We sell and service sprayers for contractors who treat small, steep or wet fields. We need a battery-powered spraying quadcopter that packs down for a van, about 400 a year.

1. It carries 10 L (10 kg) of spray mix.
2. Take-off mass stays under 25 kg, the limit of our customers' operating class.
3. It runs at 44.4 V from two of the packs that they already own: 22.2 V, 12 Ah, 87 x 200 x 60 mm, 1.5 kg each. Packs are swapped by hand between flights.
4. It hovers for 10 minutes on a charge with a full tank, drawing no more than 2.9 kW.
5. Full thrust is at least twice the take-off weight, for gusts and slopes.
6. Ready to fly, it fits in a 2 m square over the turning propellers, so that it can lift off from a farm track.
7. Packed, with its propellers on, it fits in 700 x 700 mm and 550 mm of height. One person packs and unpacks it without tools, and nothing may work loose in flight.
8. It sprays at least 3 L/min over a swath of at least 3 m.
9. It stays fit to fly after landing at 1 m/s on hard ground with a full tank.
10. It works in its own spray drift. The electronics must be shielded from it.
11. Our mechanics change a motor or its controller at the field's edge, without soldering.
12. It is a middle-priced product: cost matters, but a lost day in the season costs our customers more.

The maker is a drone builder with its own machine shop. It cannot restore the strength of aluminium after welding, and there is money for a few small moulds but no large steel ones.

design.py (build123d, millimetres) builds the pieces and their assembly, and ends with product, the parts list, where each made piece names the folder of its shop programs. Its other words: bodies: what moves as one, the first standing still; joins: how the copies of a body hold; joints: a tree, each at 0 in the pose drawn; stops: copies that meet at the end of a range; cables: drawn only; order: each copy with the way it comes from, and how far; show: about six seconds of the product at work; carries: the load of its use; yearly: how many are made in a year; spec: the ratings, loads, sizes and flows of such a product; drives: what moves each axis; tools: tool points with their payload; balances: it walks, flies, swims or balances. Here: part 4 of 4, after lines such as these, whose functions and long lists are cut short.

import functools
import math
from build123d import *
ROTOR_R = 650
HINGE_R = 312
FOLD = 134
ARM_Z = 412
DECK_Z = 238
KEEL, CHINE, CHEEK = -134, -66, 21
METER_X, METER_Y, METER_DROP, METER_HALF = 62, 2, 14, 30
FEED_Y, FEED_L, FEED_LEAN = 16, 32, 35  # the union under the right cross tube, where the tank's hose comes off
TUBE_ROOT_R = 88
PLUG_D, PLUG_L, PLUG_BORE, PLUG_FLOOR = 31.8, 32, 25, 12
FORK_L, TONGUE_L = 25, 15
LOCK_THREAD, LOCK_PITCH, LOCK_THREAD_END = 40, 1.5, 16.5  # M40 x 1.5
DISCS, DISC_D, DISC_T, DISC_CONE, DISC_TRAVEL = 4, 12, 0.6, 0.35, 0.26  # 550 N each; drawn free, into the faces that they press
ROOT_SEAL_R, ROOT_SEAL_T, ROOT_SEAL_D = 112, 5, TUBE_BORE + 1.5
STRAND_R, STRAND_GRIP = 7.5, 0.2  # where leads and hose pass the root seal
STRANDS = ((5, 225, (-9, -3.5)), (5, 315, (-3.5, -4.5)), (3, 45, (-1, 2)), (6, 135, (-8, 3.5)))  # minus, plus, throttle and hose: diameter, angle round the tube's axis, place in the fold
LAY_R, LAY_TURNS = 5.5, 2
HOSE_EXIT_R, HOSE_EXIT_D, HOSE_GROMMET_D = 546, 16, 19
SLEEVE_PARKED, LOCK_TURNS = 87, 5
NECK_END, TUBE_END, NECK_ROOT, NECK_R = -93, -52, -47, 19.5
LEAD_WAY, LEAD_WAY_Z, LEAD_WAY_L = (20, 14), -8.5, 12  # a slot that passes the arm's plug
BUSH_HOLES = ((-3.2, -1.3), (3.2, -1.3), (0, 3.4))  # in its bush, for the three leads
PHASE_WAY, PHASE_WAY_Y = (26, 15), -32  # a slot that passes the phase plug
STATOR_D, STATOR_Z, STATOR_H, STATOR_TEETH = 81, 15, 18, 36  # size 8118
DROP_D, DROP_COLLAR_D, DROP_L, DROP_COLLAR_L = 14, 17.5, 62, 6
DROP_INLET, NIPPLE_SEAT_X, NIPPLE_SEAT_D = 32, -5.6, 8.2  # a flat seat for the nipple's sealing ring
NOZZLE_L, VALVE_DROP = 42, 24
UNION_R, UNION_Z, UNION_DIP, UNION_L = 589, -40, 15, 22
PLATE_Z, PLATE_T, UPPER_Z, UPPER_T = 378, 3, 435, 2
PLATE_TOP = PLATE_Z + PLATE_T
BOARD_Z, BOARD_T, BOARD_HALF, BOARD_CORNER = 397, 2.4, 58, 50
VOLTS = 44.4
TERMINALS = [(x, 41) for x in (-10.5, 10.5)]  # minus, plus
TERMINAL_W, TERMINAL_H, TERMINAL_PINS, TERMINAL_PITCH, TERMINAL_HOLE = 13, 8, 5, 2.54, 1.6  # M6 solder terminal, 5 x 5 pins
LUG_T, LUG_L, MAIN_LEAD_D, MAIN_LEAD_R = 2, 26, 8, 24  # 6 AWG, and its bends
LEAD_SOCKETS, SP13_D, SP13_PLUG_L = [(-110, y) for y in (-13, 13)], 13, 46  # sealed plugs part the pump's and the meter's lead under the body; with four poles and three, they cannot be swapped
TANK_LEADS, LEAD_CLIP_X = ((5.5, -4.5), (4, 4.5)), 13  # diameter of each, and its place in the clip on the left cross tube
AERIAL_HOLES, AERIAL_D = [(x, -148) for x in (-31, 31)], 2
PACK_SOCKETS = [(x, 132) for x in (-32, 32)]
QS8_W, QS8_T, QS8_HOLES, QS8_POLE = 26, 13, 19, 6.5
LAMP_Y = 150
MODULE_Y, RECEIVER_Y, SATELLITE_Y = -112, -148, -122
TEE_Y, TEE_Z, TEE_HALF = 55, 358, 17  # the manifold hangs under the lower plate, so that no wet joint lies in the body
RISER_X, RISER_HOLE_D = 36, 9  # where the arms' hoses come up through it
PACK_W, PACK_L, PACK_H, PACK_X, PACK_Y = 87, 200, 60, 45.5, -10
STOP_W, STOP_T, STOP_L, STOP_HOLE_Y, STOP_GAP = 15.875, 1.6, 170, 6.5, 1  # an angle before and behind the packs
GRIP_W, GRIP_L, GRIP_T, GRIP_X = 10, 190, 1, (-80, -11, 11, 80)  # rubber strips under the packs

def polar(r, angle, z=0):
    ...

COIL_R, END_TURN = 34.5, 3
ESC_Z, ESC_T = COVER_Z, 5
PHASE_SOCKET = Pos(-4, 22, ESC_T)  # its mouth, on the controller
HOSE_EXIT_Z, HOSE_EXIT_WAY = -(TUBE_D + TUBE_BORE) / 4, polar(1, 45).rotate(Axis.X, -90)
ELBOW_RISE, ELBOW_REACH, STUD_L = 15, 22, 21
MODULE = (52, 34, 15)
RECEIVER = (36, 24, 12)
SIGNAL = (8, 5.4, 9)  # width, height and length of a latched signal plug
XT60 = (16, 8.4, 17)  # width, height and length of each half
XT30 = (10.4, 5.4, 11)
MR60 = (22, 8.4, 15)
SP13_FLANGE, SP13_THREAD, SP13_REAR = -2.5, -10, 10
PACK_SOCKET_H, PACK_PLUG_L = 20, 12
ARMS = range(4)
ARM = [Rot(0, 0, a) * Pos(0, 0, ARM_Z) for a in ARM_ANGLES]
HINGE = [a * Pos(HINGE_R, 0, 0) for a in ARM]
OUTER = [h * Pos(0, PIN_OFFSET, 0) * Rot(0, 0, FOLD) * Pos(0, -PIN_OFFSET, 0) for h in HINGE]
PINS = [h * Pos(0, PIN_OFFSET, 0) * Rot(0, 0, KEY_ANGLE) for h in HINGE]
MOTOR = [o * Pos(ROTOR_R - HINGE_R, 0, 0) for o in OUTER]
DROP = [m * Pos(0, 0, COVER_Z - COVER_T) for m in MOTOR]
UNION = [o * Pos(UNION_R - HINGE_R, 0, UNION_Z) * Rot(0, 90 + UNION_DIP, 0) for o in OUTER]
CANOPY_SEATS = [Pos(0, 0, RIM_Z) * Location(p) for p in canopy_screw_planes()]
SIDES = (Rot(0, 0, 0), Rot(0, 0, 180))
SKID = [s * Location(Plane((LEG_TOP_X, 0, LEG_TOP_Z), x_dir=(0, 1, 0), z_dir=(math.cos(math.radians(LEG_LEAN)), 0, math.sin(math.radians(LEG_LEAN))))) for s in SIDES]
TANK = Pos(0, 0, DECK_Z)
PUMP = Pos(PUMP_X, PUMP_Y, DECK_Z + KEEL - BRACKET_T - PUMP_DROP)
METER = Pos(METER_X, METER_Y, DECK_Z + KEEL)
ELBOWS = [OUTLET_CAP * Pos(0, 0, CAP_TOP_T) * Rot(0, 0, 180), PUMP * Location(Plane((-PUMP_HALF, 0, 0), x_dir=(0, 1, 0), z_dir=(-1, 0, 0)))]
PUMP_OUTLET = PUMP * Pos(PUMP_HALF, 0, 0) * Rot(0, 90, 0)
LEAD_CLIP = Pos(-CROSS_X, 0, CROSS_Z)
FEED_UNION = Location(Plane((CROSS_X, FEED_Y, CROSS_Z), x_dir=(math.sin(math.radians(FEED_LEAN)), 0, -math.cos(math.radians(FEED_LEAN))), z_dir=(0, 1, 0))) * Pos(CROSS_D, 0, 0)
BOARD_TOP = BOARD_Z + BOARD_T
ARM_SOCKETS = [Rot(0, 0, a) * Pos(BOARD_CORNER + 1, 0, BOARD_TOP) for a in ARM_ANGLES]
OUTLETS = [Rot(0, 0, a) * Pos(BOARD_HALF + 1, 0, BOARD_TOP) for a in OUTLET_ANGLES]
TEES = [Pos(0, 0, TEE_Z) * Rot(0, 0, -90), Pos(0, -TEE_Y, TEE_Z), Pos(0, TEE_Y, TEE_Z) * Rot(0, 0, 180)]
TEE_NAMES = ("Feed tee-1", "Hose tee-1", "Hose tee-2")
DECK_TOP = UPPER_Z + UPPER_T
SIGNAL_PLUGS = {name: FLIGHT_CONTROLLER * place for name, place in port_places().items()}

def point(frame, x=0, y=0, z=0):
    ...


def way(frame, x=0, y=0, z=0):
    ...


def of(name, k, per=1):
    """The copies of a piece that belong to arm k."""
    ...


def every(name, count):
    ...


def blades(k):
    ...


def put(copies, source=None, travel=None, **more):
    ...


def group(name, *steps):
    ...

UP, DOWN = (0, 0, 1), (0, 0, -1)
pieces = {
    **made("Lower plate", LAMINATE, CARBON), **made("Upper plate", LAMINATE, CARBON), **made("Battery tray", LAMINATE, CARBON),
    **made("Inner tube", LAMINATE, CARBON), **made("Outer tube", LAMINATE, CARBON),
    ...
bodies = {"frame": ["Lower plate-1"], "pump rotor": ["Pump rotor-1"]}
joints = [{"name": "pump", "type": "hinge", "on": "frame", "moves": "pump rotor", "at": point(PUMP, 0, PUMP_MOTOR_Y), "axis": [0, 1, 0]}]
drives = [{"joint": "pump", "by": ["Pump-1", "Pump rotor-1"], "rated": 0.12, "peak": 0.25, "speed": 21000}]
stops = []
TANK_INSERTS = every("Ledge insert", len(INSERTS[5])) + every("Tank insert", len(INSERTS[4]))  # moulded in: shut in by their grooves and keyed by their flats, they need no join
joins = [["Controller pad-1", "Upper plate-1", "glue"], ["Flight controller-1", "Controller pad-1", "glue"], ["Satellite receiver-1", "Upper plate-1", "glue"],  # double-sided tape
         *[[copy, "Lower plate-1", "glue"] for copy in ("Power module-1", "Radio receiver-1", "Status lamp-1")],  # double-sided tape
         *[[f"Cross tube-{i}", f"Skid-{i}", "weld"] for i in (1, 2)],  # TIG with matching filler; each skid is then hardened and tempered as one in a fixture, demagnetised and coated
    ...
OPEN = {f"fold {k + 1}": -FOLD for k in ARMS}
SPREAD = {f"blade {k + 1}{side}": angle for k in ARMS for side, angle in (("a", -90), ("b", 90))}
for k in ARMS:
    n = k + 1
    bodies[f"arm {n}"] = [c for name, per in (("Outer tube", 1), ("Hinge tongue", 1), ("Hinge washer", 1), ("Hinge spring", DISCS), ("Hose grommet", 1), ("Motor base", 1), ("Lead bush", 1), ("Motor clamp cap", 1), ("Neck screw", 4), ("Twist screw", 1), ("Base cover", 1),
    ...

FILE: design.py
def arm_steps(k):
    """One arm with its drive and nozzle, built on the bench."""
    n, out, along = k + 1, way(ARM[k], 1), way(OUTER[k], 1)
    inward, back = way(ARM[k], -1), way(OUTER[k], -1)
    lower, upper = zip(of("Bearing outer ring", k, 2), of("Bearing inner ring", k, 2))
    return [
        group(f"bell {n}", put(f"Motor bell-{n}"), put(f"Magnet ring-{n}", DOWN, 30), put(f"Motor shaft-{n}", UP, 48), put(f"Shaft collar-{n}", DOWN, 38)),
        group(f"motor {n}", put(f"Stator hub-{n}"), put(upper, DOWN, 30), put([f"Bearing spacer-{n}", f"Inner spacer-{n}"], DOWN, 25), put(lower, DOWN, 10), put(f"Stator-{n}", UP, 26),
              put(f"@bell {n}", UP, 40), put(f"Shaft clip-{n}", back, 60)),
        group(f"nozzle {n}", put([f"Nozzle body-{n}", f"Nozzle cap-{n}", f"Nozzle tip-{n}"]), put(f"Nozzle nut-{n}", UP, 25), put(f"Nozzle ring-{n}", UP, 5)),
        group(f"cover {n}", put(f"Base cover-{n}"), put(f"Drop tube-{n}", DOWN, 10), put(f"Drop tube washer-{n}", UP, 5), put(f"Drop tube screw-{n}", UP, 12), put(f"Speed controller-{n}", UP, 10),
              put(f"Phase plug-{n}", along, 9), put(f"Hose nipple-{n}", back, 8), put(f"@nozzle {n}", DOWN, 20)),
        group(f"drive {n}", put(f"Motor base-{n}"), put(f"@motor {n}", UP, 10), put(of("Hub screw", k, 4), DOWN, 36), put(f"@cover {n}", DOWN, 20), put(of("Cover screw", k, 4), DOWN, 10), put(f"Lead bush-{n}", back, 55)),
        group(f"sleeve {n}", put(f"Lock sleeve-{n}"), put(f"Sleeve ring-{n}", along, 8)),
        group(f"outer arm {n}", put(f"Outer tube-{n}"), put(f"Hinge tongue-{n}", back, 35), put(f"Tube peg-{2 * n}", DOWN, 6), put(f"Hinge washer-{n}", UP, 20),
              put(f"@sleeve {n}", along, 230), put(f"Hose grommet-{n}", DOWN, 10),
              put(f"@drive {n}", along, 45), put(f"Motor clamp cap-{n}", UP, 25), put(of("Neck screw", k, 4), UP, 16), put(f"Twist screw-{n}", UP, 6),
              put([f"Hose union-{n}", *of("Union collet", k, 2)], DOWN, 20)),
        group(f"arm {n}", put(f"Inner tube-{n}"), put(f"Hinge fork-{n}", out, 35), put(f"Tube peg-{2 * n - 1}", DOWN, 6), put(f"Arm grommet-{n}", inward, 80),
              *[put(disc, out, 15) for disc in of("Hinge spring", k, DISCS)], put(f"@outer arm {n}", way(ARM[k], *polar(1, FOLD / 2)), 25), put(f"Hinge pin-{n}", DOWN, 32),
              put(f"Hinge key-{n}", way(PINS[k], 1), 8), put(f"Hinge screw-{n}", UP, 18), put(f"Root seal-{n}", inward, 32)),
        put(f"Root peg-{2 * n - 1}", UP, 10), put(f"@arm {n}", out, 90), put(f"Root peg-{2 * n}", way(ARM[k], y=-1), 10), put(of("Pinch screw", k, 2), UP, 32)]


def propeller_steps(k):
    n, washers = k + 1, of("Blade washer", k, 4)
    return [group(f"propeller {n}", put(f"Propeller hub-{n}"), put(of("Blade bush", k, 2), UP, 14), put(of("Blade spring", k, 2), UP, 14), put(washers[::2], UP, 14), put(blades(k), UP, 20),
                  put(washers[1::2], UP, 10), put(f"Propeller plate-{n}", UP, 10), put(of("Blade bolt", k, 2), UP, 28), put(of("Blade nut", k, 2), DOWN, 8)),
            put(f"@propeller {n}", UP, 15), put(of("Propeller screw", k, 4), UP, 28)]


order = [
    put("Lower plate-1"), put("Rim seal-1", in_place="wound"), put(every("Aerial grommet", 2) + every("Riser grommet", 4), UP, 8), put(["Lead socket-1", "Meter socket-1"], DOWN, 15), put(every("Lead socket nut", 2), UP, 12),
    put(every("Arm clamp", 8), UP, 20), put(every("Clamp foot screw", 16), DOWN, 12), put(every("Canopy block", 4), UP, 20), put(every("Block screw", 8), DOWN, 10),
    put(every("Board spacer", 4), UP, 20), put(every("Spacer screw", 4), DOWN, 10), put(every("Pack socket", 2), UP, 20), put(every("Socket screw", 4), DOWN, 10),
    group("board", put("Distribution board-1"), put(every("Arm socket", 4) + every("Outlet socket", 2) + every("Board terminal", 2) + every("Fuse terminal", 8), UP, 10),
          put(every("Arm fuse", 4), UP, 10), put(every("Fuse screw", 8), UP, 12)), put("@board", UP, 45), put(every("Board screw", 4), UP, 10),
    put(every("Lead lug", 2), UP, 10), put(every("Terminal screw", 2), UP, 10), put(every("Terminal boot", 2), UP, 20), put(["Power module-1", "Radio receiver-1"], UP, 20), put("Status lamp-1", DOWN, 10),
    put(every("Tee clip", 3), DOWN, 10), *[put(name, path=[point(Rot(*tee.orientation), -10), [0, 0, -20]]) for name, tee in zip(TEE_NAMES, TEES)],
    *[step for i, side in enumerate(SIDES) for step in (
        group(f"skid {i + 1}", put(f"Skid-{i + 1}"), put(f"Cross tube-{i + 1}", way(SKID[i], y=-1), 60),
              put(f"Leg socket-{2 * i + 1}", way(side, y=1), 40), put(f"Leg socket-{2 * i + 2}", way(side, y=-1), 40),
              put(of("Skid foot", i, 2), DOWN, 10)),
        put(f"@skid {i + 1}", DOWN, 20))],
    put(every("Leg bolt", 8), DOWN, 47), put(every("Leg spreader", 4), UP, 14), put(every("Leg nut", 8), UP, 14),
    group("pump", put(["Pump-1", "Pump rotor-1"]), put("Pump bracket-1", UP, 10), put(every("Pump screw", 4), UP, 10)),
    group("tank", put(["Tank-1", *TANK_INSERTS]), put("Filler neck-1", UP, 10), put("Outlet neck-1", DOWN, 10),
          put(every("Tray spacer", 4), UP, 10), put("Battery tray-1", UP, 35), put(every("Battery stop", 2) + every("Grip strip", len(GRIP_X)), UP, 20),
          put(every("Tray washer", 4), UP, 5), put(every("Tray screw", 4), UP, 16), put("Strainer-1", UP, 35), put("Filler gasket-1", UP, 10), put("Filler cap-1", UP, 25), put("Outlet gasket-1", DOWN, 10), put("Outlet cap-1", DOWN, 18),
          put(["Hose elbow-1", "Elbow collet-1"], DOWN, 10), put("@pump", DOWN, 15), put(every("Bracket washer", 4), DOWN, 5), put(every("Bracket screw", 4), DOWN, 10),
          put(["Flow meter-1", *every("Meter collet", 2)], DOWN, 15), put(every("Meter screw", 2), DOWN, 10),
          put(["Hose elbow-2", "Elbow collet-2"], (-1, 0, 0), 10), put(["Pump outlet-1", "Outlet collet-1"], (1, 0, 0), 10), put(every("Tank clamp", 4), DOWN, 40), put(every("Tank bolt", 4), DOWN, 40)),
    put("@tank", DOWN, 120), put(every("Tank clamp cap", 4), UP, 15), put(every("Tank clamp screw", 8), UP, 12),
    put(["Feed union-1", *every("Feed collet", 2)], way(FEED_UNION, 1), 20), put(every("Cable tie", 2), in_place="tied"), put("Lead clip-1", UP, 20), put(["Lead plug-1", "Meter plug-1"], DOWN, 12),
    *[step for k in ARMS for step in arm_steps(k)],
    *[put(f"{kind} plug-{i + 1}", way(place, 1), 9) for kind, places in (("Arm", ARM_SOCKETS), ("Outlet", OUTLETS)) for i, place in enumerate(places)],
    put("Upper plate-1", UP, 50), put(every("Upper plate screw", 16), UP, 10),
    put(["Controller pad-1", "Satellite receiver-1"], UP, 15), put("Flight controller-1", UP, 15),
    *[put(f"Signal plug-{i + 1}", way(place, 1), 6) for i, place in enumerate(SIGNAL_PLUGS.values())],
    put("Canopy-1", UP, 110), *[put(f"Canopy {kind}-{i + 1}", way(seat, z=1), 12) for i, seat in enumerate(CANOPY_SEATS) for kind in ("washer", "screw")],
    *[step for k in ARMS for step in propeller_steps(k)],
    put(every("Battery pack", 2), path=[[0, 0, STOP_W + 1], [0, -240, 0]]), put(every("Battery strap", 2), in_place="tied"), put(every("Pack plug", 2), path=[[0, 0, -25], [0, 200, 0]])]
# Stators, controllers and pack sockets come with their leads, plugs and lugs on. Each plug is passed through its slot, tubes and fold as the arm goes together,
# and the hose after it; the order leaves out the threading

# Supply: two 6S packs in series give 44.4 V; 64 A in loaded hover, 235 A for seconds. Their anti-spark plugs are the isolator, and the radio disarms the drives.
#   44.4 V, 235 A: QS8 plugs -> 6 AWG leads -> M6 terminals J1 and J2 of the distribution board
#   44.4 V, 4 x 58 A, the controllers' limit: fuses F1 to F4, 80 A each -> J3 to J6 -> 10 AWG pair in braided sleeves in each arm -> speed controller -> phase plug -> three leads -> stator
#   44.4 V, 5 A fuse: J7 -> twin lead -> sealed four-pole plug -> four-core lead -> pump's driver          44.4 V, 2 A fuse: J8 -> twin lead -> power module
#   5 V, 3 A: power module -> flight controller -> radio receiver, satellite receiver, status lamp, flow meter
#   Signals: flight controller -> a throttle lead to each speed controller and to the pump. The motors have no brake or encoder.
#   Each 5 V and signal lead is fast to its unit, and ends in a latched plug in the flight controller. The meter's lead (5 V, ground, pulse) parts at the sealed three-pole plug.
# Liquid: outlet cap -> 10 mm hose -> pump -> 8 mm hose -> flow meter -> union -> three tees under the body -> 6 mm hose in each arm -> union -> drop tube -> nozzle.
RED, DARK, BRAID, GREY, HOSE = "#b81c1c rubber", "black rubber", "#18181a plastic", "#707070 rubber", "#ececec plastic"
WORLD = Location()


def via(frame, at, heading, body="frame"):
    return [body, point(frame, *at), way(frame, *heading)]


def cable(d, finish, *through):
    """Each place is made by via, or is a point and heading on the frame."""
    return {"d": d, "finish": finish, "through": [p if len(p) == 3 else via(WORLD, *p) for p in through]}


def bent(radius, *corners):
    """Places on the frame along straight runs, with a bend of radius at each corner."""
    corners = [Vector(c) for c in corners]
    runs = [(b - a).normalized() for a, b in zip(corners, corners[1:])]
    places = [(corners[0], runs[0])]
    for corner, a, b in zip(corners[1:], runs, runs[1:]):
        half = math.radians(a.get_angle(b)) / 2
        places += [(corner - a * radius * math.tan(half), a), (corner + (b - a).normalized() * radius * (1 / math.cos(half) - 1), a + b), (corner + b * radius * math.tan(half), b)]
    return [(tuple(at), tuple(heading)) for at, heading in places + [(corners[-1], runs[-1])]]


def through_arm(k, angle, in_fold):
    """Through the root seal, coiled along the inner tube, and round the pin, as folded. As the arm opens, the coil swells and takes the spare length back."""
    ahead, steps, (y, z) = (1, 0, 0), 4 * LAY_TURNS, in_fold
    start, end = ROOT_SEAL_R + ROOT_SEAL_T + 2, HINGE_R - FORK_L - PLUG_L
    places = [via(ARM[k], (r, *tuple(polar(STRAND_R, angle))[:2]), ahead) for r in (ROOT_SEAL_R - 2, start)]
    for i in range(1, steps):
        at, swing = polar(LAY_R, angle + 90 * i), polar(LAY_R * math.pi / 2, angle + 90 * i + 90)
        places.append(via(ARM[k], (start + (end - start) * i / steps, at.X, at.Y), ((end - start) / steps, swing.X, swing.Y)))
    return [*places, via(HINGE[k], (-FORK_L - 12, y + 2, z), ahead), via(HINGE[k], (-2, y, z), ahead),
            via(OUTER[k], (2, y, z), ahead, f"arm {k + 1}"), via(OUTER[k], (TONGUE_L + PLUG_L + 10, y + 2, z), ahead, f"arm {k + 1}")]


def from_port(name, run=0):
    """Where a lead leaves its plug in the flight controller, or so far on."""
    return point(SIGNAL_PLUGS[name], 0.7 * SIGNAL[2] + run, 0, SIGNAL[1] / 2)


cables = []
for k in ARMS:
    arm, ahead, plug_z = f"arm {k + 1}", (1, 0, 0), BOARD_TOP + XT60[1] / 2 - ARM_Z
    minus, plus, throttle, hose = (through_arm(k, angle, in_fold) for _, angle, in_fold in STRANDS)
    into_base = [[via(MOTOR[k], (x, y, LEAD_WAY_Z + z), ahead, arm) for x in (TUBE_END - 3, -30)] for y, z in BUSH_HOLES]
    for side, lead, end in zip((-1, 1), (minus, plus), into_base):
        cables.append(cable(5, BRAID, via(ARM[k], (BOARD_CORNER + 1 + 0.7 * XT60[2], 3.6 * side, plug_z), ahead), via(ARM[k], (TUBE_ROOT_R, 3.6 * side, plug_z), ahead), *lead,
                            via(MOTOR[k], (HOSE_EXIT_R - ROTOR_R, 8 * side, -6), ahead, arm), *end))
    corner, port = way(ARM[k], 1), f"throttle {k + 1}"
    down = bent(9, from_port(port), from_port(port, 11), point(ARM[k], 64, 4, UPPER_Z - ARM_Z + 1), point(ARM[k], 76, 5.3, 10), point(ARM[k], TUBE_ROOT_R + 2, 5.3, 9))
    cables.append(cable(3, GREY, *down, *throttle, via(MOTOR[k], (HOSE_EXIT_R - ROTOR_R, 0, 4), ahead, arm), *into_base[2]))
    for finish, i in zip((RED, DARK, "#d8b020 rubber"), (-1, 0, 1)):  # the phase leads lie in a loop, so that the cover drops far enough to unplug them
        (x, y, z), loop, rise = point(Pos(0, 0, ESC_Z) * PHASE_SOCKET, 0.7 * MR60[2], 5 * i, MR60[1] / 2), 27 + 5 * i, 1 + 6.5 * i
        places = [((x, y, z), ahead), *bent(13.5, (loop, 1.5, z), (loop, loop - rise + PHASE_WAY_Y, z), (rise, PHASE_WAY_Y, z), (rise, PHASE_WAY_Y, STATOR_Z - END_TURN))]
        cables.append(cable(4.5, finish, *[via(MOTOR[k], *place, arm) for place in places]))
    sx, sy = (math.copysign(1, v) for v in corner[:2])
    riser = bent(18, (TEE_HALF * sx, TEE_Y * sy, TEE_Z), (RISER_X * sx, TEE_Y * sy, TEE_Z), (RISER_X * sx, TEE_Y * sy, PLATE_TOP + 7))
    cables.append(cable(6, HOSE, *riser, via(ARM[k], (TUBE_ROOT_R, 5.3 * sx * sy - 3.5, 2), (1, -0.15 * (sx * sy + 0.5), 0.3)), *hose,
                        via(MOTOR[k], (HOSE_EXIT_R - ROTOR_R - 42, 0, 0), ahead, arm),
                        *[via(MOTOR[k], Vector(HOSE_EXIT_R - ROTOR_R, 0, HOSE_EXIT_Z) + HOSE_EXIT_WAY * run, HOSE_EXIT_WAY, arm) for run in (-5, 5)], via(UNION[k], (0, 0, -UNION_L / 2), UP, arm)))
    cables.append(cable(6, HOSE, via(UNION[k], (0, 0, UNION_L / 2), UP, arm), via(DROP[k], (NIPPLE_SEAT_X - 10, 0, -DROP_INLET), ahead, arm)))

PACK_REAR, SOCKET_TOP, CONTROLLER_Z, LUG_Z = PACK_Y + PACK_L / 2, PLATE_TOP + PACK_SOCKET_H, from_port("lamp")[2], BOARD_TOP + TERMINAL_H + MAIN_LEAD_D / 2

cables += [
    cable(10, HOSE, *bent(30, point(ELBOWS[0], ELBOW_REACH, 0, ELBOW_RISE), point(ELBOWS[0], ELBOW_REACH + 33, 0, ELBOW_RISE),
                          point(ELBOWS[1], ELBOW_REACH + 23, 0, ELBOW_RISE), point(ELBOWS[1], ELBOW_REACH, 0, ELBOW_RISE))),
    cable(8, HOSE, *bent(24, point(PUMP_OUTLET, z=STUD_L), point(PUMP_OUTLET, z=STUD_L + 27), point(PUMP_OUTLET, 0, 37, STUD_L + 27),
                         point(METER, 0, -METER_HALF - 12, -METER_DROP), point(METER, 0, -METER_HALF, -METER_DROP))),
    cable(8, HOSE, *bent(24, point(METER, 0, METER_HALF, -METER_DROP), point(METER, 0, METER_HALF + 28, -METER_DROP), (112, 60, 98), (122, -32, 122),
                         point(FEED_UNION, z=-FEED_L / 2 - 32), point(FEED_UNION, z=-FEED_L / 2))),
    cable(8, HOSE, *bent(24, point(FEED_UNION, z=FEED_L / 2), point(FEED_UNION, z=FEED_L / 2 + 26), (192, 58, 225), (108, 44, TEE_Z), (70, 0, TEE_Z), (TEE_HALF, 0, TEE_Z))),
    *[cable(6, HOSE, ((0, TEE_HALF * s, TEE_Z), (0, s, 0)), ((0, (TEE_Y - TEE_HALF) * s, TEE_Z), (0, s, 0))) for s in (1, -1)],
    *[cable(AERIAL_D, HOSE, ((math.copysign(RECEIVER[0] / 2, x), y, PLATE_TOP + 10), (x, 0, 0)), ((x, y, PLATE_TOP + 2), DOWN), ((x, y, PLATE_Z - 2), DOWN), ((x * 1.08, y + 4, 335), DOWN), ((x, y + 16, 306), (0, 0.5, -1))) for x, y in AERIAL_HOLES],
    *[cable(MAIN_LEAD_D, finish, *bent(MAIN_LEAD_R, (s * PACK_X + u, PACK_REAR, 284), (s * PACK_X + u, y, 284), (x + u, y, 345), (x + u, y, PLATE_TOP - PACK_PLUG_L)))
      for s, (x, y) in zip((-1, 1), PACK_SOCKETS) for finish, u in ((DARK, -QS8_POLE), (RED, QS8_POLE))],
    *[cable(MAIN_LEAD_D, finish, *bent(MAIN_LEAD_R, (x + s * QS8_POLE, y, SOCKET_TOP), (x + s * QS8_POLE, y, SOCKET_TOP + 42), (u, v + LUG_L + 12, LUG_Z), (u, v + LUG_L, LUG_Z)))
      for finish, s, (x, y), (u, v) in zip((DARK, RED), (-1, 1), PACK_SOCKETS, TERMINALS)],
    cable(MAIN_LEAD_D, RED, *bent(MAIN_LEAD_R, *[(s * (PACK_SOCKETS[1][0] - QS8_POLE), PACK_SOCKETS[1][1], SOCKET_TOP + up) for s, up in ((-1, 0), (-1, 25), (1, 25), (1, 0))])),
    cable(4, DARK, via(OUTLETS[1], (0.7 * XT30[2], 0, XT30[1] / 2), (1, 0, 0)), ((0, MODULE_Y + MODULE[1] / 2, PLATE_TOP + 10), (0, -1, 0))),
    *[cable(3, GREY, start, ((x, -90, 415), (0, 0.4, 1)), ((x, -70, UPPER_Z + 4), (0, 1, 0.8)), (from_port(port), (0, 1, 0)))
      for port, x, start in (("supply", -10, ((-10, MODULE_Y + 10, PLATE_TOP + MODULE[2]), UP)), ("radio", 10, ((10, RECEIVER_Y, PLATE_TOP + RECEIVER[2]), (0, 0.6, 1))))],
    cable(3, GREY, ((0, SATELLITE_Y + 25, DECK_TOP + 5), (0, 1, 0)), (from_port("satellite"), (0, 1, 0))),
    cable(3, GREY, *bent(12, (0, LAMP_Y, PLATE_Z), (0, LAMP_Y, 404), (0, 113, 412), (0, 113, CONTROLLER_Z), from_port("lamp"))),
]
under_tank = ([via(PUMP, (-23, 36, 0), (-1, 0.3, 0.5)), ((-78, -42, 96), (-1, 0.8, 0.55))],
              [via(METER, (-11, -7, -13), (-1, -0.5, 0)), ((20, -12, 90), (-1, 0, 0)), ((-40, -12, 90), (-1, 0, 0)), ((-80, 2, 98), (-1, 0.2, 0.5))])
for (d, y), start, socket, port in zip(TANK_LEADS, under_tank, LEAD_SOCKETS, ("pump", "meter")):
    cables.append(cable(d, DARK, *start, ((-134, y * 1.2, 142), (-1, 0.15, 0.96)), *[via(LEAD_CLIP, (LEAD_CLIP_X, y, z), UP) for z in (-8, 8)], ((-153, y * 1.3, 245), (0.25, 0, 1)),
                        ((*socket, PLATE_Z - SP13_PLUG_L), UP)))
    x, side = socket[0] - 3, socket[1]
    cables.append(cable(2.5, GREY, *bent(9, (x, side, PLATE_Z + SP13_REAR), (x, side, 416), (-84, from_port(port)[1], CONTROLLER_Z), from_port(port))))
x, side = LEAD_SOCKETS[0][0] + 2, LEAD_SOCKETS[0][1]
outlet = point(OUTLETS[0], 0.7 * XT30[2], 0, XT30[1] / 2)
cables.append(cable(4.5, DARK, *bent(13.5, (x, side, PLATE_Z + SP13_REAR), (x, side, outlet[2]), (outlet[0] - 8, 0, outlet[2]), outlet)))

product = {
    "name": "Folding 10 L spraying quadcopter",
    "yearly": 400,
    "pieces": pieces,
    "bodies": bodies,
    "joins": joins,
    "joints": joints,
    "stops": stops,
    "drives": drives,
    "cables": cables,
    "order": order,
    "balances": True,
    "tools": [{"on": "Tank-1", "at": [0, 0, DECK_Z + CHINE + 10], "payload_kg": 10}],
    "carries": [{"on": ["Tank-1"], "newtons": 100}],
    "show": [{"move": OPEN, "seconds": 1.5},
             {"move": {f"lock {k + 1}.slide": LOCK_TURNS * LOCK_PITCH - SLEEVE_PARKED for k in ARMS}, "seconds": 0.6},
             {"move": {**{f"lock {k + 1}.slide": -SLEEVE_PARKED for k in ARMS}, **{f"lock {k + 1}.turn": -360 * LOCK_TURNS for k in ARMS}, **SPREAD}, "seconds": 1.3},
             {"move": {**{f"rotor {k + 1}": 1800 for k in ARMS}, "pump": 1800}, "seconds": 3, "steady": True}],
    "spec": {"grams": 14100, "size": [None, None, 480], "volts": VOLTS, "watts": 2900, "run_hours": 0.17,  # 11.1 kg and a battery of 3 kg
             "flows": [{"of": "water", "bar": 0.02, "in": point(TANK, z=CHINE), "out": point(ELBOWS[0], ELBOW_REACH - 2, 0, ELBOW_RISE), "bore": 6},
                       {"of": "water", "bar": 4, "in": point(ELBOWS[1], ELBOW_REACH - 2, 0, ELBOW_RISE), "out": point(PUMP_OUTLET, z=STUD_L - 2), "bore": 6},
                       *[{"of": "water", "bar": 4, "in": point(d, NIPPLE_SEAT_X - 8, 0, -DROP_INLET), "out": point(d, z=-DROP_L - NOZZLE_L - 22), "bore": 1} for d in DROP]]},
}
